We need a folding eight-rotor camera drone with a three-axis stabilised mount, for film crews who run their own rigs and pay for every repair. Plan on 1,000 a year. It carries a full-frame reflex with a wide zoom: 1.7 kg, body 152 x 117 x 77 mm, lens 88 mm across, 1/4-20 socket. The camera has to pan round without end, look straight down and 20° above the horizon, and stay level while the craft leans 30°. Crews already own 22.2 V, 15 Ah packs (153 x 100 x 59 mm, 1.95 kg, AS150 connectors), and it should hover for 15 minutes on one, at about 1.2 kW and 9.5 kg ready to fly.

With the propellers turning it can be 1.6 m across at most. Folded, with the camera on and the legs off, it goes in a case 600 x 600 x 700 mm inside. It must get home with one motor dead, and survive a 5 g landing. It has to take our two T-legs, which plug in on 25 mm tube, are 450 mm long and weigh 200 g each, with the centre of mass 250 mm from the plug end. They should swing up out of the shot after take-off. Crews fly on dewy mornings and in 40 °C heat. They'll break arms, so a spare should go on at the roadside in 15 minutes.

I want the rig at about €2,500 in parts and labour, without camera, pack and radios. We're a small routing and milling shop and we buy in tooled parts. We have no extraction for carbon-fibre dust, so we can't cut it, and assembly is a few people at benches with hand tools.

**Design reasoning**

**What has to be lifted**

Camera and pack already take 3.65 of the 9.5 kg. My first mass count is 2.8 kg for eight arms, 1.5 for the centre and leg drives, 0.4 for electronics, 1.95 for the pack, 2.4 for the gimbal and 1.7 for the camera: about 10.8 kg without the two legs. That is over the target, so I size everything at 10.8 kg and report the miss.

With one motor dead, the other seven must still lift 106 N with their torques in balance. The three left that turn its way can give 25 + 25 + 21 N without tipping the craft, and the other four may give as much again, so about 141 N in all. I take 381 mm propellers on 500 W outrunners. Hover needs 13.2 N a rotor; over a 0.114 m² disc that is 92 W of ideal power, or about 1.45 kW for all eight at 51 % overall efficiency. At 80 % motor efficiency and 4,800 rpm that asks 0.29 N m of a motor rated at 0.3.

432 mm propellers would save about 12 % of the power, but the ring would grow until the craft filled the whole 1.6 m, and the arms would be 67 mm longer. With 381 mm the span is about 1,420 mm, and the closest discs pass about 15 mm apart.

**Arms that hang round the camera**

Folding the arms sideways fails on room. A 363 mm arm laid beside the frame, square to its open position, still reaches 400 mm from the centre, too far for the case. Swung further in, it runs into its neighbours' hinges. I fold them downward through 98°, from 8° above level to hanging.

Full thrust puts 25 × 0.363 = 9.1 N m into each hinge. One 4 mm plate, bent over a 52 mm lobe, would see about 65 MPa and be far too soft. Two 2 mm plates 36 mm apart turn the moment into 250 N in the plane of each. The hinge bolt runs under the tube, so thrust presses the arm's back against its bracket. The red latch carries only weight and shocks: 14 N at the pod in a 5 g landing is 5.1 N m, or about 120 N at the hook. An eccentric arc on hook and tooth takes up 0.3 mm either way.

Carbon is out, so plates and tubes are phenolic laminate. A 25 x 1.5 mm arm tube weighs about 47 g. The same tube in aluminium weighs 93 g, which adds 0.37 kg over eight arms. At the root's mouth the phenolic sees 25 × 319 / 614 = 13 MPa. It is soft, though: at 7 GPa the motor rises about 5 mm at full thrust, which puts the arm's first bending near 20 Hz.

Each pod has its speed controller under the motor, below a closed deck with drain notches. The board gives its heat to a finned cover underneath. At 22.5 A a motor, the pack feeds up to 180 A, so a heavy-copper board in the centre gives every arm its own fuse and keyed plug. The leads lie in a loose loop between the plates, which a folding arm draws out.

**Keeping the picture still**

The gimbal hangs 66 mm ahead of the centre and the pack sits 90 mm behind it, both on shelves clamped to two 12 mm rails. Twelve hollow silicone dampers of about 3.5 N/mm carry some 4 kg, so the gimbal bounces at √(42,000/4)/2π = 16 Hz, well under the rotors' 80 Hz. They stand between the shelf and a floating plate above it. That plate cannot pass the shelf's 68 mm hole, so a torn damper doesn't drop the camera.

Geared servos would bring backlash into the picture. I use direct drives. If the 2.2 kg of camera and cradle is 10 mm out of balance, it asks 0.22 N m; the motors hold 0.5 and peak at 0.64. Four joints therefore slide for balance: the column under the pan arm, the clamps on the cradle posts, the camera bed on its cross tubes, and the camera's screw in its slot. All three axes share housing, shaft, nut, bearings and encoder, so a crew keeps one set of spares.

A one-sided arm would put about 2.4 N m on tilt bearings 27 mm apart. I close the yoke on both sides, with a drive on one and an idler bearing on the other that floats 1 mm either way. A yoke milled in one piece needs a 2.2 litre block. A beam and two bolted arms need 0.57 litre of bar, and the cost aim settles that. A thin cover bonded under the beam closes it into a tube.

Pan is endless, so a slip ring of 18 circuits sits over its shaft. Leads that cross the roll and tilt axes go through their hollow shafts. Dowels stop roll at 40° each way and tilt at 50° up and 120° down.

**Legs**

A standard servo turns each leg socket by 75° through a crank and twin links. Halfway, the leg asks about 0.4 N m of a servo rated at 0.7. With the leg down, the crank rests on a pin 5° past dead centre, so the servo carries no landing load.

**Making and fitting it**

Parts used eight times or more reach at least 8,000 a year and can pay for tools. Hinge brackets and heat sinks are die-cast; roots, pods, latches and blades are moulded in glass-filled nylon; hub covers are stamped. Leg sockets, cranks and board boxes are moulded too, at 2,000 a year, because their sockets, splines and bosses would be slow to cut. Castings and mouldings need draft, and the faces that matter are milled or reamed afterwards. Gimbal links, at 1,000 to 3,000, are milled or turned from 6061 bar. The rail and tube clamps are slices of one extrusion. The laminate plates we rout ourselves. Frameless motor sets, bearings, servos, radios, slip ring and connectors are bought.

Arms and gimbal drives are built on the bench. Then leg units, brackets and upper plate go on the lower plate, followed by power board, arms and hatch. The shelves are held up next and the rails slid through their clamps. The gimbal follows, then the camera, the pack and the blades, and the battery is plugged in last. To change an arm, a crew opens four hatch screws, unplugs power and signal, opens the latch and draws one hinge bolt.

**Check**

- 9.5 kg: missed, estimated at 10.8 kg, or 11.2 kg with the legs on.
- 1.2 kW: missed, about 1.45 kW, or 1.5 kW with the legs on.
- 15 minutes: missed. 0.8 × 333 Wh / 1.45 kW gives about 11, and slightly less with the legs on. Losing 1.7 kg and taking 432 mm propellers would bring all three just within reach with the legs on, at 1.45 × 0.88 × (9.5/10.8)^1.5 = 1.05 kW, if a hover test bears it out. But the longer arms would bend at about 20 × (363/430)^1.5 = 15.5 Hz, right on the isolator's 16, so they must be stiffer too, and none of it is cheap: would 10 minutes do?
- 1.6 m across: met, about 1.42 m.
- Case: met, about 480 x 480 x 570 mm with the mast and blades folded. The arms clear the gimbal only when it faces aft and lies on a roll stop, so crews must learn that order.
- Camera fit: met. The cradle's hubs stand 180 mm apart for a 152 mm body, with about 6 mm to spare beside the grip.
- Camera movement: met, with endless pan, 50° up, 120° down and 40° of roll. With a stop at 30° up, a 30° forward lean would leave nothing above a level view, so the stop stands at 50°. The hood's rim then rises 139 × sin 50° + 65.5 × cos 50° = 149 mm above the tilt axis, 13 mm short of the screws under the pan arm, and the camera's top passes the yoke beam by 8 mm. But the front propellers' outer edges lie about 394 mm above the lens and 506 mm ahead of it, only 38° up, so at 50° their blades are in the picture. In a level hover at 20° up they stand about 23° above its middle, which a 24 mm lens still takes in. The gimbal must hang further ahead, as the legs leave only about 45 mm under it, or would you zoom in for upward shots? With the legs down, the pan arm's head and the box behind the column would strike a leg, so the camera can pan right round only once they are up. The flight controller must be set to face it forward before moving them and to hold it there until the pilot has seen them up and frees it from the radio, as a blocked leg could tip the craft.
- One motor dead: lift met at 1.3 times the weight, or 1.2 within the motors' 0.5 N m peak; control to be tested, and heat too, since the hardest-worked motors then give about 0.4 N m against a rated 0.3. How long they bear that has to be worked out, or a larger motor taken.
- 5 g landing: the arms hold, at 14 × 319 / 614 = 7 MPa in the tube and about 27 MPa in the latch's strap, where either material bears over 60, but I count it missed where the legs meet the frame. Each foot takes 265 N at 120 mm from the pivot, which sends about 1.5 kN through the links. Under a 4 mm bush in 4 mm of nylon that would be 94 MPa, with no real margin, so the eyes of crank and socket are 8 mm thick, for 47 MPa. Their bushes are 11.5 mm long and bend under about 2.2 N m, or 540 MPa, so they are hardened. Each leg also puts about 32 N m into the 2 mm lower plate. Alone, over 200 mm of width, it would see 6 × 32,000 / (200 × 2²) = 240 MPa, too much for phenolic, so the legs must be tied stiffly to both plates. The upper plate has a window over each leg and the arms' leads lie between, so the way of that tie has to be worked out, and the joint has to be tested. The gimbal isn't shown to hold: the 2.2 kg of camera and cradle, 132 mm ahead of the front roll bearing, makes 14 N m, for which the bearings must be checked.
- Legs on 25 mm tube: the fit is met. An M3 screw through socket and tube keeps each leg from dropping out, and stays in the socket when the leg is off. Your legs need a 3.2 mm cross hole for it, parallel to the foot and 16.5 mm from the plug end; if they are carbon, we can't drill it here. Out of the shot: missed to the side. The raised legs lie level, and with the camera 20° up their ends are about 460 mm ahead of the lens and 260 mm above it, or 29° up. They must swing aft, below the propellers, where only rearward shots would take them in. Other views are to be tested with the lens at its widest.
- Dew and 40 °C: to be tested. With the legs on, hover asks 0.29 × 11.2 / 10.8 = 0.30 N m, the motor's whole rating, so it must be larger unless its maker allows that at 40 °C.
- Arm change in 15 minutes: to be tested.
- €2,500: not costed. Phenolic stock, the split yoke, the shared drives and tooling only for repeated parts serve it.

Other weak spots are mine too. The arms' 20 Hz lies close to the isolator's 16 Hz, so the dampers must be softer or the tubes stiffer. No sensor checks the latches. An arm left unlatched could drop in flight, so a switch on each must block starting. An empty latch springs to within about 6° of its shut place, so how the switch tells the two apart has to be worked out. Pulling the battery plugs is the only hard stop, because a cut-off that trips in the air would drop the craft. The pilot can disarm by radio, but so that nobody reaches under turning blades, the flight controller is also set to stop the motors if the radio fails on the ground, and each speed controller to stop its own if its signal does.

The model that follows doesn't have the lighter build with larger propellers, a cure for legs and blades in the picture, the legs' tie to both plates or the latch switches; the last two hold up its release.

design.py (build123d, millimetres) builds the pieces and their assembly, and ends with product, the parts list, where each made piece names the folder of its shop programs. Its other words: bodies: what moves as one, the first standing still; joins: how the copies of a body hold; joints: a tree, each at 0 in the pose drawn; stops: copies that meet at the end of a range; loops: pins that close a linkage; springs: their two ends; cables: drawn only; order: each copy with the way it comes from, and how far; show: about six seconds of the product at work; yearly: how many are made in a year; spec: the ratings, loads, sizes and flows of such a product; drives: what moves each axis; tools: tool points with their payload; balances: it walks, flies, swims or balances. Part 1 of 4:

FILE: design.py
"""Folding camera octocopter with a three-axis gimbal. The nose points to -y, the craft's left to +x."""

import math

from build123d import *


# Draft and holes
DRAFT, CAST_DRAFT, CORE_DRAFT = 0.6, 1.0, 2.0
M2, M25, M3, M4 = 2, 2.5, 3, 4
CLEAR = {M2: 2.4, M25: 2.9, M3: 3.4, M4: 4.5}
HEAD_ROOM, TAPPING_PILOT, BOSS_D, BOND = 6.2, 1.85, 5.4, 0.1
PLATE, BOARD, SHEET, LEAD_IN, PRESS = 2, 1.6, 1.5, 0.3, 0.01
UNSQUEEZED = 1.25  # free over fitted thickness of rubber

# Star of arms; sizes of the hinge are measured from its bolt, x outward
ARMS, FIRST_ARM, RISE, CANT, FOLD = 8, -112.5, 8, 3, 98
HINGE_R, HINGE_Z, ARM_L, TUBE_UP = 168.5, 444, 363, 21
TUBE_D, TUBE_WALL, SLEEVE_D, PIN_D = 25, 1.5, 31, 3
TUBE_PLAY, PIN_SEAT = 0.2, PIN_D - 0.02  # tubes hold 0.1 each way; pressed m6 dowels
BRACKET_FOOT, BRACKET_SEAT, BRACKET_ROOF, BRACKET_STOP, BRACKET_TOP = -8, 28, 31, 37.5, 49
BRACKET_BACK, BRACKET_FRONT, BRACKET_W, BRACKET_GAP, EAR_R = -23, 3, 29.4, 22, 7
BOLT_SEAT, SPOT_D, PIVOT_HOLE, CORE_UNDER = 14.2, 9, 4.1, 0.5
FORK_W, FORK_TOP, HINGE_BORE, BRAKE_T = 22.4, 7, 6, 1.5
ROOT_BARREL = FORK_W - 2 * BRAKE_T / UNSQUEEZED
BRACKET_SCREWS = [(-15, -18), (-15, 18)]
BARREL_R, BARREL_L, WEB = 6, 20.6, 4
ROOT_FLOOR, ROOT_BOLT, ROOT_END, ROOT_WAY, ROOT_HEEL = 12, 28, 44, 21, 14
CROSS_HOLE, CROSS_SEAT, CROSS_SEAT_D = M3 + 0.1, 14.5, 7.5
TOOTH_X, TOOTH_TOP, TOOTH_W, HOOK_ROOT = 13, 45.3, 8, 1
LATCH_AT, LATCH_W, LATCH_UNDER, LATCH_T, LATCH_OPEN, LATCH_SPARE = (-7, 43.5), 19, 47.5, 3, 15, 6
HOOK_TIP, HOOK_T, HOOK_THROW, LATCH_EYE, LATCH_HEEL, LATCH_TAIL = 41, 4.5, 2.8, 7.6, -13, -34
SPRING_X, SPRING_D, SPRING_WIRE, SPRING_FREE, SPRING_COILS = -18, 6, 0.7, 22, 8  # 4.3 to 6.5 N at the thumb
SPRING_L = LATCH_UNDER - BRACKET_ROOF

# Motor pod, measured from where the motor's axis crosses the tube's
POD_R, POD_TAIL, POD_TAIL_R, POD_WALL, POD_SLOPE = 31, (-32, 12), 6, 2.2, 18
POD_FOOT, POD_DECK, POD_TOP, POD_RIM, POD_BEAD = -16, 5, 9.5, 5, (0.8, 2)
POD_NOSE, POD_FLOOR, POD_BOLT, POD_END, POD_WAY, POD_WAY_Z = -35, -39, -53, -66, 13, -4
BOSS_INSET, WELL_D, WELL_DEPTH, SEAL_HOLE, PHASE_LEAD, PHASE_PCD = 8, 9, 1.5, 7, 2.3, 3.2
DRAIN, DRAINS = (10, 3), [(-31, 16.5, 116), (0, POD_R - 2.5, 90)]  # x, y, way out, on each side
POD_SCREWS = [(POD_R - BOSS_INSET, 0, 0), (-22, 15, 116), (-22, -15, -116)]  # x, y, way to the wall
SINK_T, FIN_H, FIN_W, FIN_PITCH, PAD_T, PAD_SIZE, PAD_X = 1.6, 1.2, 1.8, 4.5, 2, (18, 34), 2
ESC_Z, ESC_INSET, LAMP_X, LAMP_LEGS = POD_FOOT + PAD_T, 3.4, -30, 2.54
ESC_FEED, ESC_SIGNAL, ESC_PHASE_X, ESC_PHASE_PITCH, WIRE_HOLE = (-24, 3.6), (-30, -5.5), 15, 12, 2
MOTOR_SQUARE, GROMMET_HOLE, GROMMET_LIP, EYELET_D, LEAD_R, LEAD_HOLE = 25, 6, 1, 4, 15, 9

# 4114 outrunner
BASE_Z, BASE_D, BASE_T, STEM_D, STEM_TOP = POD_DECK + GROMMET_LIP, 43, 3.5, 16, 27
STATOR_D, STATOR_Z, STATOR_L, END_TURNS, SLOTS, POLES = 41, 12, 14, 1.5, 24, 22
CAN_D, CAN_BORE, CAN_Z, CAN_TOP, AIR_GAP = 46.5, 44.5, 10.5, 30.5, 0.3
BELL_Z, BELL_TOP, HUB_D, VENT_R, VENTS, SPOKE = 28.5, 33, 15, (11, 20.5), 6, 6.5
SHAFT_D, CLIP_GROOVE, CLIP_T, SHAFT_FLAT = 4, 3.2, 0.6, (0.4, 4)
BELL_BORE = SHAFT_D - 0.02  # pressed on the shaft
SMALL_BEARING, LARGE_BEARING = (4, 6.9, 13, 5), (12, 14.9, 21, 5)  # 624 and 6801: bore, inner ring, outside, width

# 15 x 5.2 folding propeller; rows: distance from the pivot, chord, thickness, sweep, lift, share of the pitch angle
PROP_D, PROP_PITCH, BLADE_PIVOT, BLADE_EYE, BLADE_T, SHANK_L, SHANK_END, TRAILING_EDGE = 381, 132, 17, 8, 6, 9, 26, 0.6
BLADE_L = PROP_D / 2 - BLADE_PIVOT
BLADE_ROWS = [(6, 14, 5.4, 0, 0, 0), (16, 17, 5.2, 0, 0, 0.05), (28, 23, 4.6, -0.5, 0.8, 0.45), (42, 31, 3.8, -1.5, 1.6, 0.9),
              (60, 36, 3.2, -2, 2, 1), (82, 35, 2.9, -2, 2.2, 1), (105, 32, 2.5, -1.5, 2.4, 1), (128, 27, 2.1, -1, 2.6, 1),
              (148, 22, 1.8, -1, 2.8, 1), (163, 16.5, 1.5, -1.5, 2.9, 1), (BLADE_L, 9, 1.3, -3, 3, 1)]
WASHER_T, WASHER_D, BLADE_BUSH, CORD_D, HUB_COVER_T, HUB_COVER_W = 0.5, 12, 5, 1.5, 2, 16
BLADE_Z, CORD_GAP = BELL_TOP + WASHER_T, CORD_D / UNSQUEEZED
HUB_COVER_Z = BLADE_Z + BLADE_T + WASHER_T + CORD_GAP
SET_SCREW_Z = (BELL_TOP + HUB_COVER_Z) / 2
BLADE_FOLD = 180 - math.degrees(math.asin((BLADE_EYE + HUB_D / 2) / BLADE_PIVOT))
HEADINGS = [175, -98, 140, 45, 150, 50, -128, -130]
TUBE_L = ARM_L + POD_FLOOR - ROOT_FLOOR

# Centre
LOWER_Z, UPPER_Z = HINGE_Z + BRACKET_FOOT - PLATE, HINGE_Z + BRACKET_SEAT
HATCH_Z, DECK_Z = UPPER_Z + PLATE, UPPER_Z + 2 * PLATE
HATCH_D, HATCH_OPENING, HATCH_PCD, PILLAR_D, PILLAR_L = 174, 152, 164, 6, BRACKET_SEAT - BRACKET_FOOT
LOBE_R, LOBE_W, BAY_R, BAY_W = HINGE_R - BARREL_R, 52, 148, 56
WINDOW, ARM_WINDOW = (92, 128, 30, 52), (88, 128, 22, 22)  # radius and width at each end
POWER_R, POWER_T, POWER_SQUARE, POWER_COVER_D, SPACER_L = 62, 2, 46, 76, 6
POWER_Z = LOWER_Z + PLATE + SPACER_L
POWER_TOP = POWER_Z + POWER_T
PLUG, PLUG_R, PLUG_PITCH, SIGNAL_AT = (30, 15.6, 8.2), 44, 7.2, (55, 16)  # XT60
PLUG_PIN, PLUG_PIN_R, PLUG_TAB, PLUG_TAB_AT = 2.7, 50, (1.7, 0.6), (6, 6.75)  # XT60PW: power pins and anchor tabs
FEED_AT, FEED_HOLE, FEED_WIRE, LOOM_AT = (11, -16), 52, 5, (0, 24)
GIMBAL_TAP, TAP_PITCH, TAP_PIN = (0, 12), 3.96, 1.7  # JST VH
TAPS = {"regulator": (-42, 0), "retracts": (0, -2), "video": (15, 8), "radio": (-15, 8)}  # JST XH
CONTROLLER, CONTROLLER_AT = (54, 39, 15), (0, 58)
INERTIAL, INERTIAL_AT = (31, 41, 26), (0, -45)
REGULATOR, REGULATOR_AT = (40, 28, 10), (-58, 0)
RECEIVER, RECEIVER_AT = (26, 40, 14), (58, 26)
MONITOR, MONITOR_AT = (40, 25, 8), (0, 60)
RETRACTOR, RETRACTOR_AT = (36, 26, 10), (0, -60)
FOOT_L, FOOT_BASE, FOOT_H, FOOT_WALL, FOOT_SCREW, KNUCKLE, KNUCKLE_L = 30, 7, 30, 4, 11.5, 8, 32
LOCK_UP, LOCK_SEAT, LOCK_COLLAR, LOCK_PITCH, TURNS_FREE, TURNS_OUT = 12, 1, 8, 0.7, 2, 11  # DIN 464 M4
MAST_D = 5
MAST_L, MAST_IN, SEAT_IN, SEAT_D, SEAT_H, PUCK_D, PUCK_H = 140, 14, 8, 44, 13, 55, 10
MAST_PIVOT_Z = DECK_Z + FOOT_BASE + KNUCKLE / 2
MAST_Z = MAST_PIVOT_Z + KNUCKLE_L - MAST_IN
SEAT_Z = MAST_Z + MAST_L - SEAT_IN

LEG_X, LEG_DROP, CHEEK_T, CHEEK_GAP, CHEEK_R, CHEEK_BACK = 130, 33, 5, 21, 8, -76
CHEEK_OUT = CHEEK_GAP / 2 + CHEEK_T
CHEEK_SCREWS, SERVO_SHAFT, SERVO_MID = (-66, -2), (-36, 8), (-46, 8)
SERVO, SERVO_HOLES, SERVO_NOSE, SERVO_LUG, SERVO_SPACER = (40, 20, 36), (48, 10), 8, 2.5, 9  # standard servo case
SPLINE_D, SPLINE_ROOT, SPLINE_TEETH, SPLINE_L = 5.9, 5.4, 25, 4.5  # 25-tooth servo spline
CRANK_R, CRANK_W, CRANK_JOURNAL, ROCKER_R, ROCKER_ANGLE, PAST_CENTRE, CRANK_STOP_R = 19, 10, 10, 24, 160, 5, 12
LINK_L, LINK_W, LINK_PLAY, LINK_BUSH, LINK_EYE = 22.5, 8, 0.125, 4, 8
SOCKET_BACK, SOCKET_FLOOR, SOCKET_END, SOCKET_PIN = 10, 13.5, 44, 30
LINK_SPAN = LINK_EYE + 2 * SHEET + 4 * LINK_PLAY

# Rails, tray and battery
RAIL_X, RAIL_Z, RAIL_D, RAIL_WALL, RAIL_FRONT, RAIL_L = 92.5, HINGE_Z - 99, 12, 1.5, -138, 304
HANGER_Y, HANGER_T, HANGER_R, HANGER_TOP, HANGER_SCREWS, HANGER_SLIT = 88, 8, 8.5, 19.5, (-3.5, 14), 2
CLAMP_H, CLAMP_L, CLAMP_EAR, CLAMP_SCREW, CLAMP_JAW, SLIT = 9, 12, 15, 11, 6, 2.5
RAIL_CLAMP_L, RAIL_CLAMP_SCREWS = 16, 8
SLIDE_BORE = RAIL_D + TUBE_PLAY
SHELF_Z, SHELF_W = RAIL_Z - CLAMP_H - PLATE, 200
TRAY_Y, TRAY_L, TRAY_CLAMPS, BATTERY, STRAP_X, STRAP_W, STRAP_T = 90, 132, 104, (153, 100, 59), 56, 20, 1.2
TRAY_BAR = 6
BATTERY_LEAD_Z, BATTERY_SOCKET, BATTERY_PLUG = 42, 12, 22
POLE_PIN, POLE_NOSE, POLE_SHROUD, POLE_L = 7, 10.2, 13, 9  # AS150
VIDEO_CASE, VIDEO_AT, RADIO_CASE, RADIO_AT = (66, 28, 48), (-120, RAIL_Z + 51), (44, 22, 44), (92, RAIL_Z + 39)
TIE_W, TIE_T = 3, 1

# Isolator
PAN_Y, ISOLATOR_L, ISOLATOR_CLAMPS, ISOLATOR_HOLE = -66, 142, 106, 68
DAMPER_R, DAMPER_FAN, DAMPER_H, DAMPER_D, DAMPER_NECK, DAMPER_LIP = 66, 20, 18, 17, 11, (14.5, 2)
DAMPER_WALL, DAMPER_SHOULDER = 1.5, 1.2  # 3.5 N/mm each, and the gimbal bounces at 16 Hz
FLOAT_Z = SHELF_Z + PLATE + DAMPER_H
TOWER_L, TOWER_PORT = 23, 16
RING_D, RING_L, RING_FLANGE, RING_PCD, RING_FLANGE_T, RING_ROTOR, RING_TIP = 22, 33, 44.5, 35, 2.4, 7.8, -9

# Gimbal drive, measured from its back face toward its output
DRIVE_D, DRIVE_BORE, DRIVE_PCD, DRIVE_WALL, HOUSING_L, SHIELD_T, DRIVE_L = 56, 46, 51, 3, 26, 3, 34
DRIVE_BOSS, DRIVE_BOSS_L, LIP_D, FLANGE_D, FLANGE_PCD, PILOT_D, PILOT_L, HOLLOW = 26, 3, 19, 26, 19, 11, 2, 7
CORE_Z, CORE_L, CORE_BORE, JOURNAL, COLLAR_D, NUT_L = 5.5, 16, 27, 12, 14.5, 5
MAGNET, ENCODER_T, ENCODER_R, ENCODER_SPAN = (34, 20, 1.5), 1.2, (13.5, 22.5), (-127, 86)
ENCODER_SCREWS, ENCODER_PADS, PHASE_HOLE = [(19.5, -115), (19.5, 32)], (19.2, 68), (19.5, 100)  # radius, angle
CAP_L, CAP_T, EXIT_W = 14, 2, 18
ROLL_RANGE, TILT_RANGE = [-40, 40], [-120, 50]
STOP_R, STOP_PINS, STOP_PLAY = 18, (6, 8, 22), 0.3
LARGE_SEAT = (LARGE_BEARING[2] - PRESS, LARGE_BEARING[3])
SLIDING_SEAT, WAVE_GAP, WAVE_FREE, WAVE_RING, END_FLOAT = LARGE_BEARING[2] + 0.02, 1, 1.6, (20.7, 17, 0.3), 1
SHIELD_TOP = HOUSING_L + SHIELD_T
FLANGE_Z = SHIELD_TOP + 0.5

# Gimbal links
PAN_Z = FLOAT_Z - TOWER_L
PAN_ARM_H, PAN_RECESS, NECK_W, NECK_STEP, HEAD_H, HEAD_Y, HEAD_WINDOW = 36, 3, 30, 88, 29, (107, 167), 8
WALL, SKIN, SCREW_FLOOR, HEAD_FLOOR, PAN_SLIDE = 3, 2, 4, 6, 5
PAN_ARM_Z = PAN_Z - DRIVE_L - PAN_ARM_H
COLUMN_Y, COLUMN_W, COLUMN_D, COLUMN_H, COLUMN_EYE, COLUMN_STEP = 56, 46, 35, 165, 11, 29
DUCT, COLUMN_WINDOW, COLUMN_WAY, COLUMN_SCREWS = (40, 153), (34, 62), 14, (35, 22)
FRONT_COVER, FRONT_SCREWS, BOX_Z = (30, 163), (26, 123), 96
PORTS, PORT_HOLE = [(-1, 24, 142), (-1, 24, 72), (1, 8, 126)], 6.5  # side, depth, height
BOX_PORT, BOX_DRAFT = (-30, 8), 1.5
BOX, BOX_R, BOX_WALL, BOX_SCREWS, BOX_POSTS, BOX_POST_H = (90, 44, 25), 6, 2, [(-38, -11), (38, 11)], (62, 26), 8
BOX_BOARD_Z = BOX[2] - BOX_WALL - BOX_POST_H
BOX_BOARD, BOX_BOSS = (70, 36), 4.8
GIMBAL_SOCKETS = {"ring": (-24.4, 0), "roll motor": (25.4, -3.6), "roll encoder": (23.8, -13.4), "tilt motor": (16.2, -11.4), "tilt encoder": (17.6, -1.4),
                  "gyro": (18, 10), "shutter": (-4.6, 14)}
GYRO_SOCKET, SENSOR_WAY, SENSOR_WAY_X = (30, -3), 8, 36
AXIS_Z, TILT_Y = PAN_ARM_Z - COLUMN_H, COLUMN_Y - 159
YOKE_Y = COLUMN_Y - DRIVE_L
YOKE_IN, YOKE_T, YOKE_H, YOKE_BEND, YOKE_PAD, YOKE_LEG = 112, 16, 32, 12, 2, 49
# Yoke and camera stand beside the roll axis by what balances the tilt drive; the bed slides on its tubes to trim the rest
YOKE_X, BED_X, BULKHEAD, YOKE_COVER = -8, -3.5, 6, 1
TONGUE, TONGUE_SCREWS = (18, YOKE_T - 2 * SKIN - 0.1, 13), (4.5, 13.5)
SIDE_L, SIDE_WAY = YOKE_Y - YOKE_LEG - TILT_Y, -7.5
TILT_X = YOKE_IN + WALL + SHIELD_TOP
CRADLE_X = TILT_X - DRIVE_L
HUB_T, HUB_R, POST_X, POST_BACK, POST_L, POST_UP = 20, 14, 99, 22, 108, 12
POST_Y = TILT_Y + POST_BACK
CROSS_Z, CROSS_AHEAD, POST_CLAMP_W, WEIGHT_D, WEIGHT_L = AXIS_Z - 50.5, (16, 38), 16, 24, 30
POST_COLLAR, END_PIN = (16, 24), 12
CROSS_L = 2 * POST_X + POST_CLAMP_W
SENSOR_Y, SENSOR_CLAMP_X, SADDLE_X = POST_Y - CROSS_AHEAD[1], 10, 26
SADDLE, SADDLE_Y, TRIPOD_Y, TRIPOD_SLOT, RUBBER = (90, 94, 6), TILT_Y + 11, TILT_Y + 39, 18, (80, 40, 1)
SADDLE_Z = CROSS_Z + CLAMP_H
CAMERA_Z = SADDLE_Z + SADDLE[2] + RUBBER[2]
LENS_UP, LENS_MOUNT, LENS_L, LENS_D, HOOD_Z, HOOD_D, HOOD_L = 44, -31, 112, 88, 105, 112, 42
BAYONET_D, BAYONET_NECK, BAYONET_L = 54, 50, 5  # EF mount
REST_AT, REST_R, REST_W, REST_T, REST_SCREWS, LENS_STRAP_W = 52.5, LENS_D / 2 - 5, 44, 8, 34, 10  # under the barrel's fixed band
REST_Y = TRIPOD_Y + LENS_MOUNT - REST_AT

# Planes for side views (x to the right, z up, normal toward -y) and end views (y, z, normal toward +x)
SIDE, END = Plane.XZ, Plane.YZ
CUT, KEEP = Mode.SUBTRACT, Mode.INTERSECT
ON_FLOOR = (Align.CENTER, Align.CENTER, Align.MIN)


def tan(angle):
    return math.tan(math.radians(angle))


def swung(point, angle):
    c, s = math.cos(math.radians(angle)), math.sin(math.radians(angle))
    return (point[0] * c - point[1] * s, point[0] * s + point[1] * c, *point[2:])


def polar(radius, angle):
    return swung((radius, 0), angle)


def bolt_circle(pcd, count=4, start=45):
    return [polar(pcd / 2, start + 360 * i / count) for i in range(count)]


def corners(width, length, x=0, y=0):
    return [(x + i * width / 2, y + j * length / 2) for i in (-1, 1) for j in (-1, 1)]


def level(z):
    return Plane.XY.offset(z)


def outline(points):
    """A closed sketch through (x, y) or (x, y, corner radius)."""
    flat = [p[:2] for p in points]
    if sum(a[0] * b[1] - a[1] * b[0] for a, b in zip(flat, flat[1:] + flat[:1])) < 0:
        flat.reverse()
    with BuildSketch(mode=Mode.PRIVATE) as sketch:
        Polygon(*flat, align=None)
        for radius in sorted({p[2] for p in points if len(p) > 2}):
            fillet([sketch.vertices().sort_by_distance((*p[:2], 0))[0] for p in points if p[2:] == (radius,)], radius)
    return sketch.sketch


def discs(d, points=((0, 0),)):
    with BuildSketch(mode=Mode.PRIVATE) as sketch:
        with Locations(*[p[:2] for p in points]):
            Circle(d / 2)
    return sketch.sketch


def oblongs(width, length, radius=0, points=((0, 0),), angle=0):
    """Rectangles; with the largest radius that fits, slots."""
    with BuildSketch(mode=Mode.PRIVATE) as sketch:
        with Locations(*points):
            if not radius:
                Rectangle(width, length, rotation=angle)
            elif 2 * radius >= min(width, length):
                SlotOverall(max(width, length), min(width, length), rotation=angle + 90 * (length > width))
            else:
                RectangleRounded(width, length, radius, rotation=angle)
    return sketch.sketch


def section(points):
    """A half section (radius, z) to revolve about z."""
    return SIDE * outline(points)


def drafted(sketch, height, angle=DRAFT):
    """A sketch drawn up from z = 0 (down, if the height is negative), narrowing by the draft."""
    with BuildPart(mode=Mode.PRIVATE) as body:
        extrude(sketch, abs(height), taper=angle)
        if height < 0:
            mirror(about=Plane.XY, mode=Mode.REPLACE)
    return body.part


def parted(sketch, width, angle=DRAFT):
    """A sketch drawn to both sides of a parting plane at z = 0."""
    return drafted(sketch, width / 2, angle) + drafted(sketch, -width / 2, angle)


def along_x(points, z=0):
    """A round body from a half section (x, radius), about an axis along x at height z."""
    with BuildPart(mode=Mode.PRIVATE) as body:
        revolve(level(z) * outline(points), Axis((0, 0, z), (1, 0, 0)))
    return body.part


def holes(plane, points, d, depth):
    """Holes from a plane, against its normal (along it, if the depth is negative)."""
    extrude(plane * discs(d, points), -depth, mode=CUT)


def core_pins(d, width):
    """Two tapered pins that meet on the parting plane at z = 0."""
    ends = d / 2 + width / 2 * tan(DRAFT)
    with BuildPart(mode=Mode.PRIVATE) as pins:
        revolve(section([(0, -width / 2), (ends, -width / 2), (d / 2, 0), (ends, width / 2), (0, width / 2)]))
    return pins.part


def pilots(z, points, depth):
    """Cored holes for tapping screws, upward from z."""
    add([Pos(p[0], p[1], z) * drafted(discs(TAPPING_PILOT), depth) for p in points], mode=CUT)


def tube_socket(floor, mouth, z=0):
    """The room for a bonded 25 tube."""
    r = (TUBE_D + TUBE_PLAY) / 2
    return along_x([(floor, 0), (floor, r), (mouth, r + abs(mouth - floor) * tan(DRAFT)), (mouth, 0)], z)


def sleeve(d, bore, length):
    with BuildPart() as piece:
        extrude(discs(d) - discs(bore), length)
    return piece.part


# ---------------------------------------------------------------- arms

def bracket_tunnel(reach=0):
    """The way between the bracket's legs, for the root's barrel and the leads."""
    low, half = BRACKET_FOOT, BRACKET_GAP / 2
    plan = outline([(BRACKET_BACK - 2, -half), (EAR_R + 2, -half), (EAR_R + 2, half), (BRACKET_BACK - 2, half)])
    return Pos(0, 0, low) * drafted(plan, BRACKET_SEAT - low + reach, 1.6)


def bracket_fork():
    """The milled faces that the hinge's bush and friction washers lie on; they flare toward the front as a lead-in."""
    half = [(BRACKET_BACK - 10, FORK_W / 2), (EAR_R - 1, FORK_W / 2), (EAR_R + 1, FORK_W / 2 + 1), (EAR_R + 10, FORK_W / 2 + 1)]
    return extrude(level(FORK_TOP) * outline([*half, *[(x, -y) for x, y in reversed(half)]]), BRACKET_FOOT - FORK_TOP, mode=Mode.PRIVATE)


def make_hinge_bracket(machined=True):
    height, half = BRACKET_TOP - BRACKET_FOOT, BRACKET_W / 2
    lean = tan(CAST_DRAFT)
    with BuildPart() as bracket:
        side = outline([(BRACKET_BACK, BRACKET_FOOT), (EAR_R, BRACKET_FOOT), (EAR_R - 0.3, EAR_R - 3, 4), (BRACKET_FRONT - 8 * lean, 8, 2),
                        (BRACKET_FRONT - BRACKET_TOP * lean, BRACKET_TOP, 5), (BRACKET_BACK + height * lean, BRACKET_TOP, 5)])
        extrude(SIDE * side, half + 1, both=True)
        front = outline([(-half, BRACKET_FOOT), (half, BRACKET_FOOT), (half - height * lean, BRACKET_TOP), (height * lean - half, BRACKET_TOP)])
        extrude(END * front, 2 * BRACKET_W, both=True, mode=KEEP)
        for x, y in BRACKET_SCREWS:
            boss = oblongs(7.6, 10, 3.8, [(x, y - math.copysign(1.2, y))])
            add(Pos(0, 0, BRACKET_FOOT) * drafted(boss, BRACKET_SEAT - BRACKET_FOOT, CAST_DRAFT))
        add(bracket_tunnel(), mode=CUT)
        # Fork for the latch, with the wall that stops the arm
        gap, flare = LATCH_W / 2, (BRACKET_TOP + 1 - BRACKET_ROOF) * tan(CORE_DRAFT)
        fork = outline([(-gap, BRACKET_ROOF), (gap, BRACKET_ROOF), (gap + flare, BRACKET_TOP + 1), (-gap - flare, BRACKET_TOP + 1)])
        wall = outline([(-1.6, BRACKET_ROOF - 1), (EAR_R, BRACKET_ROOF - 1), (EAR_R, BRACKET_STOP), (-1, BRACKET_STOP)])
        room = extrude(END * fork, BRACKET_W, both=True, mode=Mode.PRIVATE) - extrude(SIDE * wall, half, both=True, mode=Mode.PRIVATE)
        add(room, mode=CUT)
        add(Pos(SPRING_X, 0, BRACKET_ROOF) * drafted(discs(SPRING_D - 3 * SPRING_WIRE), 2.5, 8))
        if machined:
            add(bracket_fork(), mode=CUT)
            holes(SIDE.offset(half), [(0, 0)], PIVOT_HOLE, BRACKET_W)
            holes(SIDE.offset(half), [LATCH_AT], PIN_SEAT, BRACKET_W)
            for way in (1, -1):
                holes(SIDE.offset(way * BOLT_SEAT), [(0, 0)], SPOT_D, -way)
            holes(level(BRACKET_SEAT), BRACKET_SCREWS, M3, 9)
            holes(level(BRACKET_FOOT), BRACKET_SCREWS, M3, -9)
    return bracket.part


def catch_disc():
    """Hook and tooth meet on its rim, an arc that is eccentric to the lever's pin and locks itself at 8 degrees.
    The lever seats up to 6 degrees higher or lower, which takes up 0.3 either way."""
    x, z = LATCH_AT
    return discs(2 * (TOOTH_X - x), [(x, z - HOOK_THROW)])


def eased(sketch, corner):
    """A sketch of hook or tooth, with the corner nearest to that point rounded."""
    with BuildSketch(mode=Mode.PRIVATE) as side:
        add(sketch)
        fillet(side.vertices().sort_by_distance((*corner, 0))[0], HOOK_ROOT)
    return side.sketch


def make_latch_lever():
    x, z = LATCH_AT
    top, nose, toe = LATCH_UNDER + LATCH_T, TOOTH_X + HOOK_T, BRACKET_FRONT - 1.5
    heel = z + (BRACKET_ROOF - z - polar(LATCH_HEEL - x, LATCH_OPEN)[1]) / polar(1, LATCH_OPEN)[0]
    rest, spigot = BRACKET_STOP + (toe - x) * tan(LATCH_SPARE), 2.8
    with BuildPart() as lever:
        strap = outline([(LATCH_TAIL, top + 2.5, 1), (LATCH_TAIL, top, 1), (BRACKET_BACK, LATCH_UNDER), (nose, LATCH_UNDER), (nose, top, 2), (BRACKET_BACK, top, 6)])
        hook = outline([(toe, LATCH_UNDER), (toe, HOOK_TIP), (TOOTH_X + 1, HOOK_TIP), (nose, LATCH_UNDER - 2), (nose, LATCH_UNDER)]) - catch_disc()
        eye = discs(LATCH_EYE, [LATCH_AT]) + oblongs(LATCH_EYE, top - z, 0, [(x, (top + z) / 2)])
        add(SIDE * parted(eased(strap + hook + eye, (TOOTH_X, LATCH_UNDER)), LATCH_W))
        web = outline([(LATCH_HEEL - 1, LATCH_UNDER + 1), (LATCH_HEEL, heel), (LATCH_HEEL + 2, heel), (x + 2, rest), (toe, rest), (BRACKET_FRONT + 5, LATCH_UNDER + 1)])
        add(SIDE * parted(web, LATCH_T))
        add(SIDE * parted(oblongs(spigot, 4, 0, [(SPRING_X, LATCH_UNDER - 1)]), spigot))
        add(SIDE * Pos(x, z) * core_pins(PIN_D + 0.15, LATCH_W), mode=CUT)
    return lever.part


def cross_bolt_room():
    """The hole for a bolt through a socket and its tube, along z, with a sunk seat for head and nut."""
    seats = [Pos(0, 0, side * (CROSS_SEAT + 2)) * drafted(discs(CROSS_SEAT_D), -2 * side, 3) for side in (1, -1)]
    return extrude(discs(CROSS_HOLE), CROSS_SEAT + 1, both=True, mode=Mode.PRIVATE) + seats


def root_slide(reach=0):
    """The root's tube socket and, behind it, the way for the leads."""
    way = along_x([(0, 0), (0, ROOT_WAY / 2 - 0.2), (ROOT_FLOOR, ROOT_WAY / 2), (ROOT_FLOOR, 0)], TUBE_UP)
    return tube_socket(ROOT_FLOOR, ROOT_END + reach, TUBE_UP) + way


def make_arm_root(machined=True):
    r, under = SLEEVE_D / 2, TUBE_UP - SLEEVE_D / 2
    raised = Plane(Rot(0, RISE, 0) * SIDE.location)
    with BuildPart() as root:
        add(along_x([(0, 0), (0, r), (ROOT_END - 3, r), (ROOT_END, r - 1), (ROOT_END, 0)], TUBE_UP))
        # The back lies on the bracket's stop; it falls away to both sides for draft
        back = outline([(-r, -SLEEVE_D), (BRACKET_FRONT + SLEEVE_D * tan(DRAFT), -SLEEVE_D), (BRACKET_FRONT, 0),
                        (BRACKET_FRONT + SLEEVE_D * tan(DRAFT), SLEEVE_D), (-r, SLEEVE_D)])
        extrude(Rot(0, RISE - CAST_DRAFT, 0) * back, 2 * SLEEVE_D, mode=CUT)
        # The heel meets the lower plate over the barrel's whole length; it is cored from both sides
        heel = outline([(0, 2), (0, -BARREL_R), (ROOT_HEEL - 3, -BARREL_R), (ROOT_HEEL - 0.5, under + 7), (7.5, under + 7)])
        add(SIDE * parted(discs(2 * BARREL_R) + heel, ROOT_BARREL))
        for side in (1, -1):
            add(SIDE.offset(side * ROOT_BARREL / 2) * drafted(oblongs(12.8, 2.8, 1.4, [(7.6, 2.5)], 79), side * (WEB - ROOT_BARREL) / 2), mode=CUT)
        gusset = outline([(0, -BARREL_R), (ROOT_HEEL, -BARREL_R, 6), (ROOT_END - 4, under + 1), (7, under + 1), (0, 0)])
        add(SIDE * parted(gusset, WEB))
        tooth = outline([(4, BRACKET_STOP - 2), (TOOTH_X + 1, BRACKET_STOP - 2), (TOOTH_X + 1, TOOTH_TOP), (TOOTH_X - 2, TOOTH_TOP)]) & catch_disc()
        add(raised * parted(eased(tooth, (TOOTH_X, TOOTH_TOP)), TOOTH_W))
        add(root_slide(), mode=CUT)
        add(SIDE * core_pins(HINGE_BORE - 2 * CORE_UNDER, ROOT_BARREL), mode=CUT)
        add(SIDE * Pos(ROOT_BOLT, TUBE_UP) * cross_bolt_room(), mode=CUT)
        if machined:
            holes(SIDE.offset(r), [(0, 0)], HINGE_BORE, SLEEVE_D)
    return root.part


def make_hinge_bush():
    """The bolt clamps it in the fork, and the arm swings on it."""
    with BuildPart() as bush:
        extrude(discs(HINGE_BORE - 0.05), FORK_W / 2, both=True)
        chamfer(bush.edges().filter_by(GeomType.CIRCLE), LEAD_IN)
        holes(level(FORK_W / 2), [(0, 0)], PIVOT_HOLE, FORK_W)
    return bush.part


def arm_tube(hand):
    """The pod's bolt hole is turned against the root's, which sets the motor's lean."""
    with BuildPart() as tube:
        extrude(END * (discs(TUBE_D) - discs(TUBE_D - 2 * TUBE_WALL)), TUBE_L)
        holes(SIDE.offset(TUBE_D), [(ROOT_BOLT - ROOT_FLOOR, 0)], CROSS_HOLE, 2 * TUBE_D)
        holes(Plane(Rot(hand * CANT, 0, 0)).offset(TUBE_D), [(TUBE_L + POD_BOLT - POD_FLOOR, 0)], CROSS_HOLE, 2 * TUBE_D)
    return tube.part


def make_arm_tube_ccw():
    return arm_tube(1)


def make_arm_tube_cw():
    return arm_tube(-1)


def teardrop(inset=0):
    """The pod's plan."""
    x, y = POD_TAIL
    big, small = POD_R - inset, POD_TAIL_R - inset
    flank = math.degrees(math.atan2(y, x) - math.acos((POD_R - POD_TAIL_R) / math.hypot(x, y)))
    a, b = Vector(polar(big, flank)), Vector(x, y) + Vector(polar(small, flank))
    with BuildSketch(mode=Mode.PRIVATE) as plan:
        with BuildLine():
            ThreePointArc((a.X, -a.Y), (big, 0), a)
            Line(a, b)
            RadiusArc(b, (x - small, y), -small)
            Line((x - small, y), (x - small, -y))
            RadiusArc((x - small, -y), (b.X, -b.Y), -small)
            Line((b.X, -b.Y), (a.X, -a.Y))
        make_face()
    return plan.sketch


def pod_slide(reach=0):
    """The pod's tube socket and the way from it to the speed controller."""
    way = along_x([(POD_FLOOR, 0), (POD_FLOOR, POD_WAY / 2), (POD_NOSE + 1, POD_WAY / 2 - 0.2), (POD_NOSE + 1, 0)], POD_WAY_Z)
    return tube_socket(POD_FLOOR, POD_END - reach) + way


def pod_room():
    """The hollow under the pod's deck."""
    return Pos(0, 0, POD_FOOT) * drafted(teardrop(POD_WALL), POD_DECK - POD_WALL - POD_FOOT, 1.5)


def make_motor_pod():
    """Its deck is a closed roof over the speed controller; what falls through the motor runs off by the notches in the rim."""
    r, ceiling, board = SLEEVE_D / 2, POD_DECK - POD_WALL, ESC_Z + BOARD
    with BuildPart() as pod:
        add(drafted(teardrop(), POD_TOP, POD_SLOPE))
        fillet(pod.faces().sort_by(Axis.Z)[-1].edges(), 2)
        add(drafted(teardrop(), POD_FOOT))
        add(parted(teardrop(-POD_BEAD[0]), POD_BEAD[1], 3))
        add(along_x([(POD_END, 0), (POD_END, r - 1.2), (POD_END + 4, r - 0.5), (POD_NOSE - 1, r - 0.5, 3), (POD_NOSE, 0)]))
        add(pod_room(), mode=CUT)
        add(Pos(0, 0, POD_TOP) * drafted(teardrop(POD_RIM), POD_DECK - POD_TOP, 3), mode=CUT)
        notch = drafted(oblongs(*DRAIN), POD_DECK - POD_TOP, 3)
        add([Pos(x, side * y, POD_TOP) * Rot(0, 0, side * way) * notch for x, y, way in DRAINS for side in (1, -1)], mode=CUT)
        add(Pos(0, 0, ceiling) * drafted(discs(WELL_D + 2 * POD_WALL), -WELL_DEPTH, 3))
        add(Pos(0, 0, POD_DECK) * drafted(discs(WELL_D), -WELL_DEPTH, 3), mode=CUT)
        for x, y, way in POD_SCREWS:
            place = Pos(x, y, ceiling) * Rot(0, 0, way)
            add(place * drafted(discs(BOSS_D), board - ceiling))
            add(place * drafted(oblongs(BOSS_INSET - 1.5, 1.4, 0, [(BOSS_INSET / 2 - 0.75, 0)]), board + 2 - ceiling))
        pilots(board, POD_SCREWS, 9)
        holes(level(POD_DECK), corners(MOTOR_SQUARE, MOTOR_SQUARE), GROMMET_HOLE, POD_WALL)
        holes(level(POD_DECK), [(-LEAD_R, 0)], SEAL_HOLE, POD_WALL)
        add(pod_slide(), mode=CUT)
        add(Pos(POD_BOLT, 0) * cross_bolt_room(), mode=CUT)
    return pod.part


def make_heat_sink(machined=True):
    with BuildPart() as sink:
        add(drafted(teardrop(-0.3), -SINK_T, 10))
        for i in range(-5, 6):
            y = i * FIN_PITCH
            front = min(math.sqrt((POD_R - 3) ** 2 - y * y), POD_R - BOSS_INSET - 4 if i == 0 else POD_R)
            back = -min(front, 17)
            add(Pos(0, 0, -SINK_T) * drafted(oblongs(front - back, FIN_W, FIN_W, [((front + back) / 2, y)]), -FIN_H, 10))
        for x, y, _ in POD_SCREWS:
            add(Pos(x, y) * drafted(discs(BOSS_D), PAD_T, 6))
        if machined:
            holes(level(PAD_T), POD_SCREWS, CLEAR[M2], PAD_T + SINK_T)
            holes(level(0), [(LAMP_X, 0)], 4.2, SINK_T)
    return sink.part


def make_speed_controller():
    with BuildPart() as board:
        extrude(teardrop(ESC_INSET), BOARD)
        holes(level(BOARD), POD_SCREWS, CLEAR[M2], BOARD)
        holes(level(BOARD), [(LAMP_X + x, y) for x, y in bolt_circle(LAMP_LEGS, 2, 0)], 0.9, BOARD)
        holes(level(BOARD), [*((ESC_FEED[0], i * ESC_FEED[1]) for i in (-1, 1)), *((ESC_PHASE_X, i * ESC_PHASE_PITCH) for i in (-1, 0, 1))], WIRE_HOLE, BOARD)
    return board.part


def make_motor_base():
    _, _, seat, width = SMALL_BEARING
    r, stem, top = (seat - PRESS) / 2, STEM_D / 2 - 0.02, BASE_Z + BASE_T
    with BuildPart() as base:
        revolve(section([(r + LEAD_IN, BASE_Z), (BASE_D / 2, BASE_Z), (BASE_D / 2, top), (stem + 1, top), (stem + 1, STATOR_Z), (stem, STATOR_Z),
                         (stem, STEM_TOP - LEAD_IN), (stem - LEAD_IN, STEM_TOP), (r + LEAD_IN, STEM_TOP), (r, STEM_TOP - LEAD_IN), (r, STEM_TOP - width),
                         (r - 1, STEM_TOP - width), (r - 1, BASE_Z + width), (r, BASE_Z + width), (r, BASE_Z + LEAD_IN)]))
        holes(level(top), corners(MOTOR_SQUARE, MOTOR_SQUARE), M3, BASE_T)
        holes(level(top), bolt_circle(2 * LEAD_R, start=0), LEAD_HOLE, BASE_T)
    return base.part


def make_motor_bell():
    r, spigot, top = BELL_BORE / 2, CAN_BORE / 2 - 0.02, HUB_COVER_Z
    with BuildPart() as bell:
        revolve(section([(r, STEM_TOP), (r + 1.2, STEM_TOP), (r + 1.2, BELL_Z), (spigot - LEAD_IN, BELL_Z), (spigot, BELL_Z + LEAD_IN), (spigot, CAN_TOP),
                         (CAN_D / 2, CAN_TOP), (CAN_D / 2, BELL_TOP - 1.2), (CAN_D / 2 - 1.2, BELL_TOP), (HUB_D / 2, BELL_TOP), (HUB_D / 2, top),
                         (r, top)]))
        with BuildSketch(level(BELL_TOP)) as vents:
            Circle(VENT_R[1])
            Circle(VENT_R[0], mode=CUT)
            with PolarLocations(0, VENTS // 2, angular_range=180):
                Rectangle(CAN_D, SPOKE, mode=CUT)
            fillet(vents.vertices(), 2.2)
        extrude(amount=BELL_Z - BELL_TOP, mode=CUT)
        holes(level(BELL_TOP), bolt_circle(2 * BLADE_PIVOT, 2, 0), M3, BELL_TOP - BELL_Z)
        holes(SIDE.offset(HUB_D / 2), [(0, SET_SCREW_Z)], M3, HUB_D / 2)
    return bell.part


def make_motor_shaft(grinding_stock=0):
    """The bell's set screw stands between the two shoulders of the flat."""
    r, groove, low, top = SHAFT_D / 2 + grinding_stock, CLIP_GROOVE / 2, BASE_Z - 2, HUB_COVER_Z + HUB_COVER_T
    with BuildPart() as shaft:
        revolve(section([(0, low), (r - LEAD_IN, low), (r, low + LEAD_IN), (r, BASE_Z - CLIP_T - 0.05), (groove, BASE_Z - CLIP_T - 0.05), (groove, BASE_Z),
                         (r, BASE_Z), (r, top - LEAD_IN), (r - LEAD_IN, top), (0, top)]))
        if not grinding_stock:
            extrude(SIDE.offset(r) * oblongs(SHAFT_D, SHAFT_FLAT[1], 0, [(0, SET_SCREW_Z)]), -SHAFT_FLAT[0], mode=CUT)
    return shaft.part


def blade_stations(hand):
    """For each row: a function from (along the chord toward the leading edge, above the chord) to a point, the chord, the thickness."""
    def station(x, sweep, lift, share):
        pitch = share * math.degrees(math.atan(PROP_PITCH / (2 * math.pi * (x + BLADE_PIVOT))))
        return lambda u, v: Vector(x, hand * (sweep + swung((u, v), pitch)[0]), BLADE_T / 2 + lift + swung((u, v), pitch)[1])
    return [(station(x, sweep, lift, share), chord, thick, share) for x, chord, thick, sweep, lift, share in BLADE_ROWS]


def aerofoil(at, chord, thick, share):
    points = []
    for i in range(-10, 11):
        s = (1 - math.cos(math.pi * i / 12)) / (1 - math.cos(math.pi * 10 / 12))
        half = 1.3 * (thick - TRAILING_EDGE / 3) * math.sqrt(s) * (1 - s) + TRAILING_EDGE * s / 2
        points.append(at(chord * (0.5 - s), share * thick * s * (1 - s) + math.copysign(half, i)))
    return Face(Wire([Edge.make_spline(points, parameters=list(range(len(points)))), Edge.make_line(points[-1], points[0])]))


def blade(hand):
    """The flat shank runs out as a wedge into the aerofoil."""
    middle = BLADE_T / 2
    with BuildPart() as piece:
        half = [(0, BLADE_EYE), (SHANK_L + 3, BLADE_EYE), (SHANK_END, BLADE_EYE / 2)]
        add(Pos(0, 0, middle) * parted(discs(2 * BLADE_EYE) + outline([*half, *[(x, -y) for x, y in reversed(half)]]), BLADE_T, 2))
        for side in (1, -1):
            run_out = outline([(x, middle + side * z) for x, z in ((SHANK_L, middle), (SHANK_END + 1, 0.3), (SHANK_END + 1, BLADE_T))])
            extrude(SIDE * run_out, BLADE_EYE + 1, both=True, mode=CUT)
        loft([aerofoil(*row) for row in blade_stations(hand)])
        holes(level(BLADE_T), [(0, 0)], BLADE_BUSH + 0.2, BLADE_T)
    return piece.part


def make_blade_ccw():
    return blade(1)


def make_blade_cw():
    return blade(-1)


def make_blade_bush():
    """The blade swings on it, and the screw clamps it between cover and bell."""
    return sleeve(BLADE_BUSH, M3 + 0.1, HUB_COVER_Z - BELL_TOP)


def make_hub_cover():
    with BuildPart() as cover:
        extrude(oblongs(2 * BLADE_PIVOT + HUB_COVER_W, HUB_COVER_W, HUB_COVER_W / 2 - 0.5), HUB_COVER_T)
        holes(level(HUB_COVER_T), bolt_circle(2 * BLADE_PIVOT, 2, 0), M3 + 0.2, HUB_COVER_T)
        holes(level(HUB_COVER_T), [(0, 0)], SHAFT_D + 0.2, HUB_COVER_T)
    return cover.part


# ---------------------------------------------------------------- centre

AZIMUTHS = [FIRST_ARM + 360 * k / ARMS for k in range(ARMS)]
BAYS = [a + 180 / ARMS for a in AZIMUTHS]
SIDES = (1, -1)
BRACKET_HOLES = [swung((HINGE_R + x, y), a) for a in AZIMUTHS for x, y in BRACKET_SCREWS]
HANGER_HOLES = [(x + math.copysign(1, x) * u, y) for x, y in corners(2 * RAIL_X, 2 * HANGER_Y) for u in HANGER_SCREWS]
CHEEK_HOLES = [(side * (LEG_X + x), way * (CHEEK_GAP + CHEEK_T) / 2) for side in SIDES for way in SIDES for x in CHEEK_SCREWS]
POWER_HOLES = corners(POWER_SQUARE, POWER_SQUARE)
PLUG_TABS = [(PLUG_PIN_R + PLUG_TAB_AT[0], side * PLUG_TAB_AT[1]) for side in SIDES]
HATCH_HOLES = bolt_circle(HATCH_PCD)
FOOT_HOLES = [(side * FOOT_SCREW, -FOOT_WALL / 2) for side in SIDES]
PINCH_AT, FIXING_AT = ((CLAMP_SCREW, side * RAIL_CLAMP_SCREWS / 2) for side in SIDES)
DAMPER_HOLES = [polar(DAMPER_R, 45 + 90 * i + DAMPER_FAN * j) for i in range(4) for j in (-1, 0, 1)]


def window(sizes, angle):
    near, far, narrow, wide = sizes
    return outline([swung(p, angle) for p in [(near, -narrow / 2, 6), (far, -wide / 2, 6), (far, wide / 2, 6), (near, narrow / 2, 6)]])


def centre_outline(notched):
    """A lobe under each hinge, a shallow bay between two; the upper plate is notched round the brackets."""
    back, half = HINGE_R + BRACKET_BACK - 0.6, BRACKET_W / 2 - 0.3
    notch = [(LOBE_R, -half, 1), (back, -half, 2), (back, half, 2), (LOBE_R, half, 1)] if notched else []
    lobe = [(LOBE_R, -LOBE_W / 2, 4), *notch, (LOBE_R, LOBE_W / 2, 4)]
    bay = [(BAY_R, -BAY_W / 2, 8), (BAY_R, BAY_W / 2, 8)]
    return outline([p for a, b in zip(AZIMUTHS, BAYS) for p in [*(swung(q, a) for q in lobe), *(swung(q, b) for q in bay)]])


def make_lower_plate():
    with BuildPart() as plate:
        extrude(centre_outline(False), PLATE)
        for sizes, angle in [*((ARM_WINDOW, a) for a in AZIMUTHS), (WINDOW, 90), (WINDOW, -90)]:
            extrude(window(sizes, angle), PLATE, mode=CUT)
        holes(level(PLATE), [(0, 0)], FEED_HOLE, PLATE)
        holes(level(PLATE), BRACKET_HOLES + HANGER_HOLES + POWER_HOLES + HATCH_HOLES, M3 + 0.2, PLATE)
        holes(level(PLATE), CHEEK_HOLES, CLEAR[M25], PLATE)
    return plate.part


def make_upper_plate():
    with BuildPart() as plate:
        extrude(centre_outline(True), PLATE)
        for angle in BAYS:
            extrude(window(WINDOW, angle), PLATE, mode=CUT)
        holes(level(PLATE), [(0, 0)], HATCH_OPENING, PLATE)
        holes(level(PLATE), BRACKET_HOLES + HATCH_HOLES, M3 + 0.2, PLATE)
    return plate.part


def make_hatch():
    """It carries the flight electronics and the mast, and opens the way to the arms' plugs and the power board."""
    with BuildPart() as hatch:
        extrude(discs(HATCH_D), PLATE)
        holes(level(PLATE), HATCH_HOLES + FOOT_HOLES, M3 + 0.2, PLATE)
    return hatch.part


def make_power_board():
    with BuildPart() as board:
        extrude(outline([swung((POWER_R, POWER_R * tan(180 / ARMS)), a) for a in AZIMUTHS]), POWER_T)
        holes(level(POWER_T), POWER_HOLES, M3 + 0.2, POWER_T)
        holes(level(POWER_T), [(side * FEED_AT[0], FEED_AT[1]) for side in SIDES], FEED_WIRE, POWER_T)
        holes(level(POWER_T), [(side * TAP_PITCH / 2, GIMBAL_TAP[1]) for side in SIDES], TAP_PIN, POWER_T)
        holes(level(POWER_T), [swung((PLUG_PIN_R, side * PLUG_PITCH / 2), a) for a in AZIMUTHS for side in SIDES], PLUG_PIN, POWER_T)
        for angle in AZIMUTHS:
            extrude(oblongs(*PLUG_TAB, PLUG_TAB[1] / 2, [swung(p, angle) for p in PLUG_TABS], angle), POWER_T, mode=CUT)
    return board.part


def make_power_cover():
    with BuildPart() as cover:
        extrude(discs(POWER_COVER_D) - oblongs(22, 10, 3, [LOOM_AT]), PLATE)
        holes(level(PLATE), POWER_HOLES, M3 + 0.2, PLATE)
    return cover.part


def make_rail_hanger():
    """From the rail's axis: x outward, z up. A shelf that lies on its foot has its clamps in line with the bore."""
    top = LOWER_Z - RAIL_Z
    with BuildPart() as hanger:
        side = outline([(-HANGER_R, top), (-HANGER_R, -CLAMP_H, 8), (5, -CLAMP_H, 4), (8, -CLAMP_JAW + 1, 2.5), (CLAMP_EAR, -CLAMP_JAW + 1, 1),
                        (CLAMP_EAR, CLAMP_JAW + 1, 1), (7, CLAMP_JAW + 1, 2.5), (7, 24, 10), (HANGER_TOP, top - 12, 10), (HANGER_TOP, top)])
        eye = outline([(-4.5, 16, 2.5), (2.5, 16, 2.5), (2.8, 25), (14, top - 14, 3), (-4.5, top - 14, 3)])
        extrude(SIDE * (side - eye - discs(SLIDE_BORE) - oblongs(CLAMP_EAR + 2, HANGER_SLIT, 0, [(CLAMP_EAR / 2 + 1, 0)])), HANGER_T / 2, both=True)
        holes(level(top), [(x, 0) for x in HANGER_SCREWS], M3, 9)
        holes(level(0), [(CLAMP_SCREW, 0)], CLEAR[M3], CLAMP_JAW)
        holes(level(0), [(CLAMP_SCREW, 0)], M3, -CLAMP_JAW - 1)
    return hanger.part


def make_rail():
    with BuildPart() as rail:
        extrude(discs(RAIL_D), RAIL_L)
        chamfer(rail.edges().filter_by(GeomType.CIRCLE), 0.8)
        holes(level(RAIL_L), [(0, 0)], RAIL_D - 2 * RAIL_WALL, RAIL_L)
    return rail.part


def clamp_profile(bore):
    side = outline([(-CLAMP_H, -CLAMP_H, 0.5), (CLAMP_EAR, -CLAMP_H, 0.5), (CLAMP_EAR, CLAMP_JAW, 1), (7, CLAMP_JAW, 1), (4, HANGER_R, 5), (-CLAMP_H, HANGER_R, 8.5)])
    return side - discs(bore)


def slit_clamp(length, pinch, fixing=()):
    """From the tube's axis, which runs along y; the screw at the pinch draws the slit shut."""
    with BuildPart() as clamp:
        extrude(SIDE * clamp_profile(SLIDE_BORE), length / 2, both=True)
        extrude(SIDE * oblongs(CLAMP_EAR, SLIT, 0, [(CLAMP_EAR / 2, 0)]), length / 2, both=True, mode=CUT)
        holes(level(0), [pinch], CLEAR[M3], CLAMP_H)
        holes(level(0), [pinch], M3, -CLAMP_JAW)
        if fixing:
            holes(level(0), [fixing], M3, CLAMP_H)
    return clamp.part


def make_tube_clamp():
    """One screw holds it to a plate of the camera's bed and pinches it."""
    return slit_clamp(CLAMP_L, (CLAMP_SCREW, 0))


def make_rail_clamp():
    """Its shelf has a screw of its own, and comes off without upsetting the craft's balance."""
    return slit_clamp(RAIL_CLAMP_L, PINCH_AT, FIXING_AT)


def shelf_clamps(span):
    return [Pos(x, y) * Rot(0, 0, 180 * (x > 0)) for x, y in corners(2 * RAIL_X, span)]


def shelf_holes(span):
    """For each rail clamp its fixing screw, and the pinch screw's head, which clocks it."""
    for point, d in ((FIXING_AT, M3 + 0.2), (PINCH_AT, HEAD_ROOM)):
        holes(level(PLATE), [tuple((clamp * Pos(*point)).position) for clamp in shelf_clamps(span)], d, PLATE)


def make_battery_tray():
    with BuildPart() as tray:
        extrude(oblongs(SHELF_W, TRAY_L, 6), PLATE)
        extrude(oblongs(92, 9, 4.5, [(0, 22 * i) for i in range(-2, 3)]), PLATE, mode=CUT)
        extrude(oblongs(18, 76, 5, [(side * 66, 0) for side in SIDES]), PLATE, mode=CUT)
        extrude(oblongs(STRAP_W + 5, 4, 2, corners(2 * STRAP_X, BATTERY[1] + 4)), PLATE, mode=CUT)
        shelf_holes(TRAY_CLAMPS)
    return tray.part

def make_tray_bar():
    """It stiffens the tray's rear edge."""
    with BuildPart() as bar:
        Box(SHELF_W - 2 * TRAY_BAR, TRAY_BAR, TRAY_BAR)
    return bar.part


# Lowering the socket by 75 degrees stretches crank and links; the crank then goes on past dead centre to a pin, which takes the load off the servo
ROCKER_PIN = polar(ROCKER_R, ROCKER_ANGLE)


def crank_angle(point, radius, distance, side):
    """The bearing, from the servo's shaft, of the place at that radius and at that distance from the point."""
    x, z = point[0] - SERVO_SHAFT[0], point[1] - SERVO_SHAFT[1]
    span = math.hypot(x, z)
    return math.degrees(math.atan2(z, x) + side * math.acos((radius ** 2 + span ** 2 - distance ** 2) / (2 * radius * span)))


CRANK_UP = crank_angle(ROCKER_PIN, CRANK_R, LINK_L, -1)
CRANK_DOWN = crank_angle((0, 0), CRANK_R + LINK_L, ROCKER_R, 1) + PAST_CENTRE
CRANK_SWING = CRANK_DOWN - CRANK_UP
CRANK_PIN = Vector(SERVO_SHAFT) + polar(CRANK_R, CRANK_UP)
CRANK_STOP = Vector(SERVO_SHAFT) + swung((CRANK_STOP_R, (CRANK_W + PIN_D) / 2), CRANK_DOWN)


def make_leg_cheek():
    face = SIDE.offset(CHEEK_T / 2)
    with BuildPart() as cheek:
        side = outline([(CHEEK_BACK, LEG_DROP), (CHEEK_BACK, -CHEEK_R, 4), (CHEEK_R, -CHEEK_R, CHEEK_R), (CHEEK_R, LEG_DROP)])
        rear = outline([(-66, -4, 4), (-45, -4, 4), (-45, 17, 4), (-34, 17, 4), (-34, LEG_DROP - 4, 4), (-62, LEG_DROP - 4, 4), (-62, 21, 4), (-66, 17, 4)])
        front = outline([(-18, 6, 4), (-5.5, 6, 4), (-5.5, LEG_DROP - 4, 4), (-23, LEG_DROP - 4, 4), (-23, 20, 4), (-18, 16, 4)])
        extrude(SIDE * (side - rear - front), CHEEK_T / 2, both=True)
        holes(face, [(0, 0)], PIVOT_HOLE, CHEEK_T)
        holes(face, [SERVO_SHAFT], CRANK_JOURNAL + 0.2, CHEEK_T)
        holes(face, [tuple(CRANK_STOP)], PIN_SEAT, CHEEK_T)
        holes(face, corners(*SERVO_HOLES, *SERVO_MID), M3, CHEEK_T)
        holes(level(LEG_DROP), [(x, 0) for x in CHEEK_SCREWS], M25, 9)
    return cheek.part


def spline():
    return outline([polar((SPLINE_D, SPLINE_ROOT)[i % 2] / 2, 180 * i / SPLINE_TEETH) for i in range(2 * SPLINE_TEETH)])


def make_leg_crank(machined=True):
    """It runs in both cheeks, so the servo's spline carries torque alone."""
    with BuildPart() as crank:
        add(parted(discs(2 * BARREL_R), BARREL_L))
        for side in SIDES:
            add(Pos(0, 0, side * BARREL_L / 2) * drafted(discs(CRANK_JOURNAL), side * (CHEEK_OUT - BARREL_L / 2)))
        add(parted(oblongs(CRANK_R + CRANK_W, CRANK_W, CRANK_W / 2, [(CRANK_R / 2, 0)]), WEB))
        add(parted(discs(CRANK_W - 0.6, [(CRANK_R, 0)]), LINK_EYE))
        add(core_pins(SPLINE_ROOT - 0.6, 2 * CHEEK_OUT), mode=CUT)
        extrude(level(-CHEEK_OUT) * spline(), SPLINE_L, mode=CUT)
        if machined:
            holes(level(LINK_EYE / 2), [(CRANK_R, 0)], LINK_BUSH + 0.1, LINK_EYE)
    return crank.part


def make_leg_socket(machined=True):
    r, eye = SLEEVE_D / 2, CRANK_W / 2
    with BuildPart() as socket:
        add(along_x([(SOCKET_BACK, 0), (SOCKET_BACK + 0.5, r, 2), (SOCKET_END - 3, r), (SOCKET_END, r - 1), (SOCKET_END, 0)]))
        add(SIDE * parted(discs(2 * BARREL_R) + oblongs(SOCKET_BACK + 2, WEB, 0, [(SOCKET_BACK / 2 + 1, 0)]), BARREL_L))
        rocker = [swung((ROCKER_R + eye, side * eye, eye - 1), ROCKER_ANGLE) for side in SIDES]
        web = outline([(SOCKET_BACK + 2, r - 2), (SOCKET_BACK + 2, 2 - r), *rocker])
        add(SIDE * parted(web, WEB))
        add(SIDE * parted(discs(CRANK_W - 0.6, [ROCKER_PIN]), LINK_EYE))
        add(tube_socket(SOCKET_FLOOR, SOCKET_END), mode=CUT)
        add(SIDE * core_pins(PIVOT_HOLE - CORE_UNDER, BARREL_L), mode=CUT)
        add(SIDE * Pos(SOCKET_PIN, 0) * cross_bolt_room(), mode=CUT)
        if machined:
            holes(SIDE.offset(r), [(0, 0)], PIVOT_HOLE, SLEEVE_D)
            holes(SIDE.offset(LINK_EYE / 2), [ROCKER_PIN], LINK_BUSH + 0.1, LINK_EYE)
    return socket.part


def make_leg_link():
    with BuildPart() as link:
        extrude(oblongs(LINK_L + LINK_W, LINK_W, LINK_W / 2, [(LINK_L / 2, 0)]), SHEET)
        holes(level(SHEET), [(0, 0), (LINK_L, 0)], LINK_BUSH + 0.2, SHEET)
    return link.part


def lock_seat():
    """The counterbore that takes the thumb screw's collar while the mast stands."""
    face, height = KNUCKLE / 2 + FOOT_WALL, FOOT_BASE + KNUCKLE / 2 + LOCK_UP
    return extrude(SIDE.offset(face) * discs(LOCK_COLLAR + 0.2, [(0, height)]), -LOCK_SEAT, mode=Mode.PRIVATE)
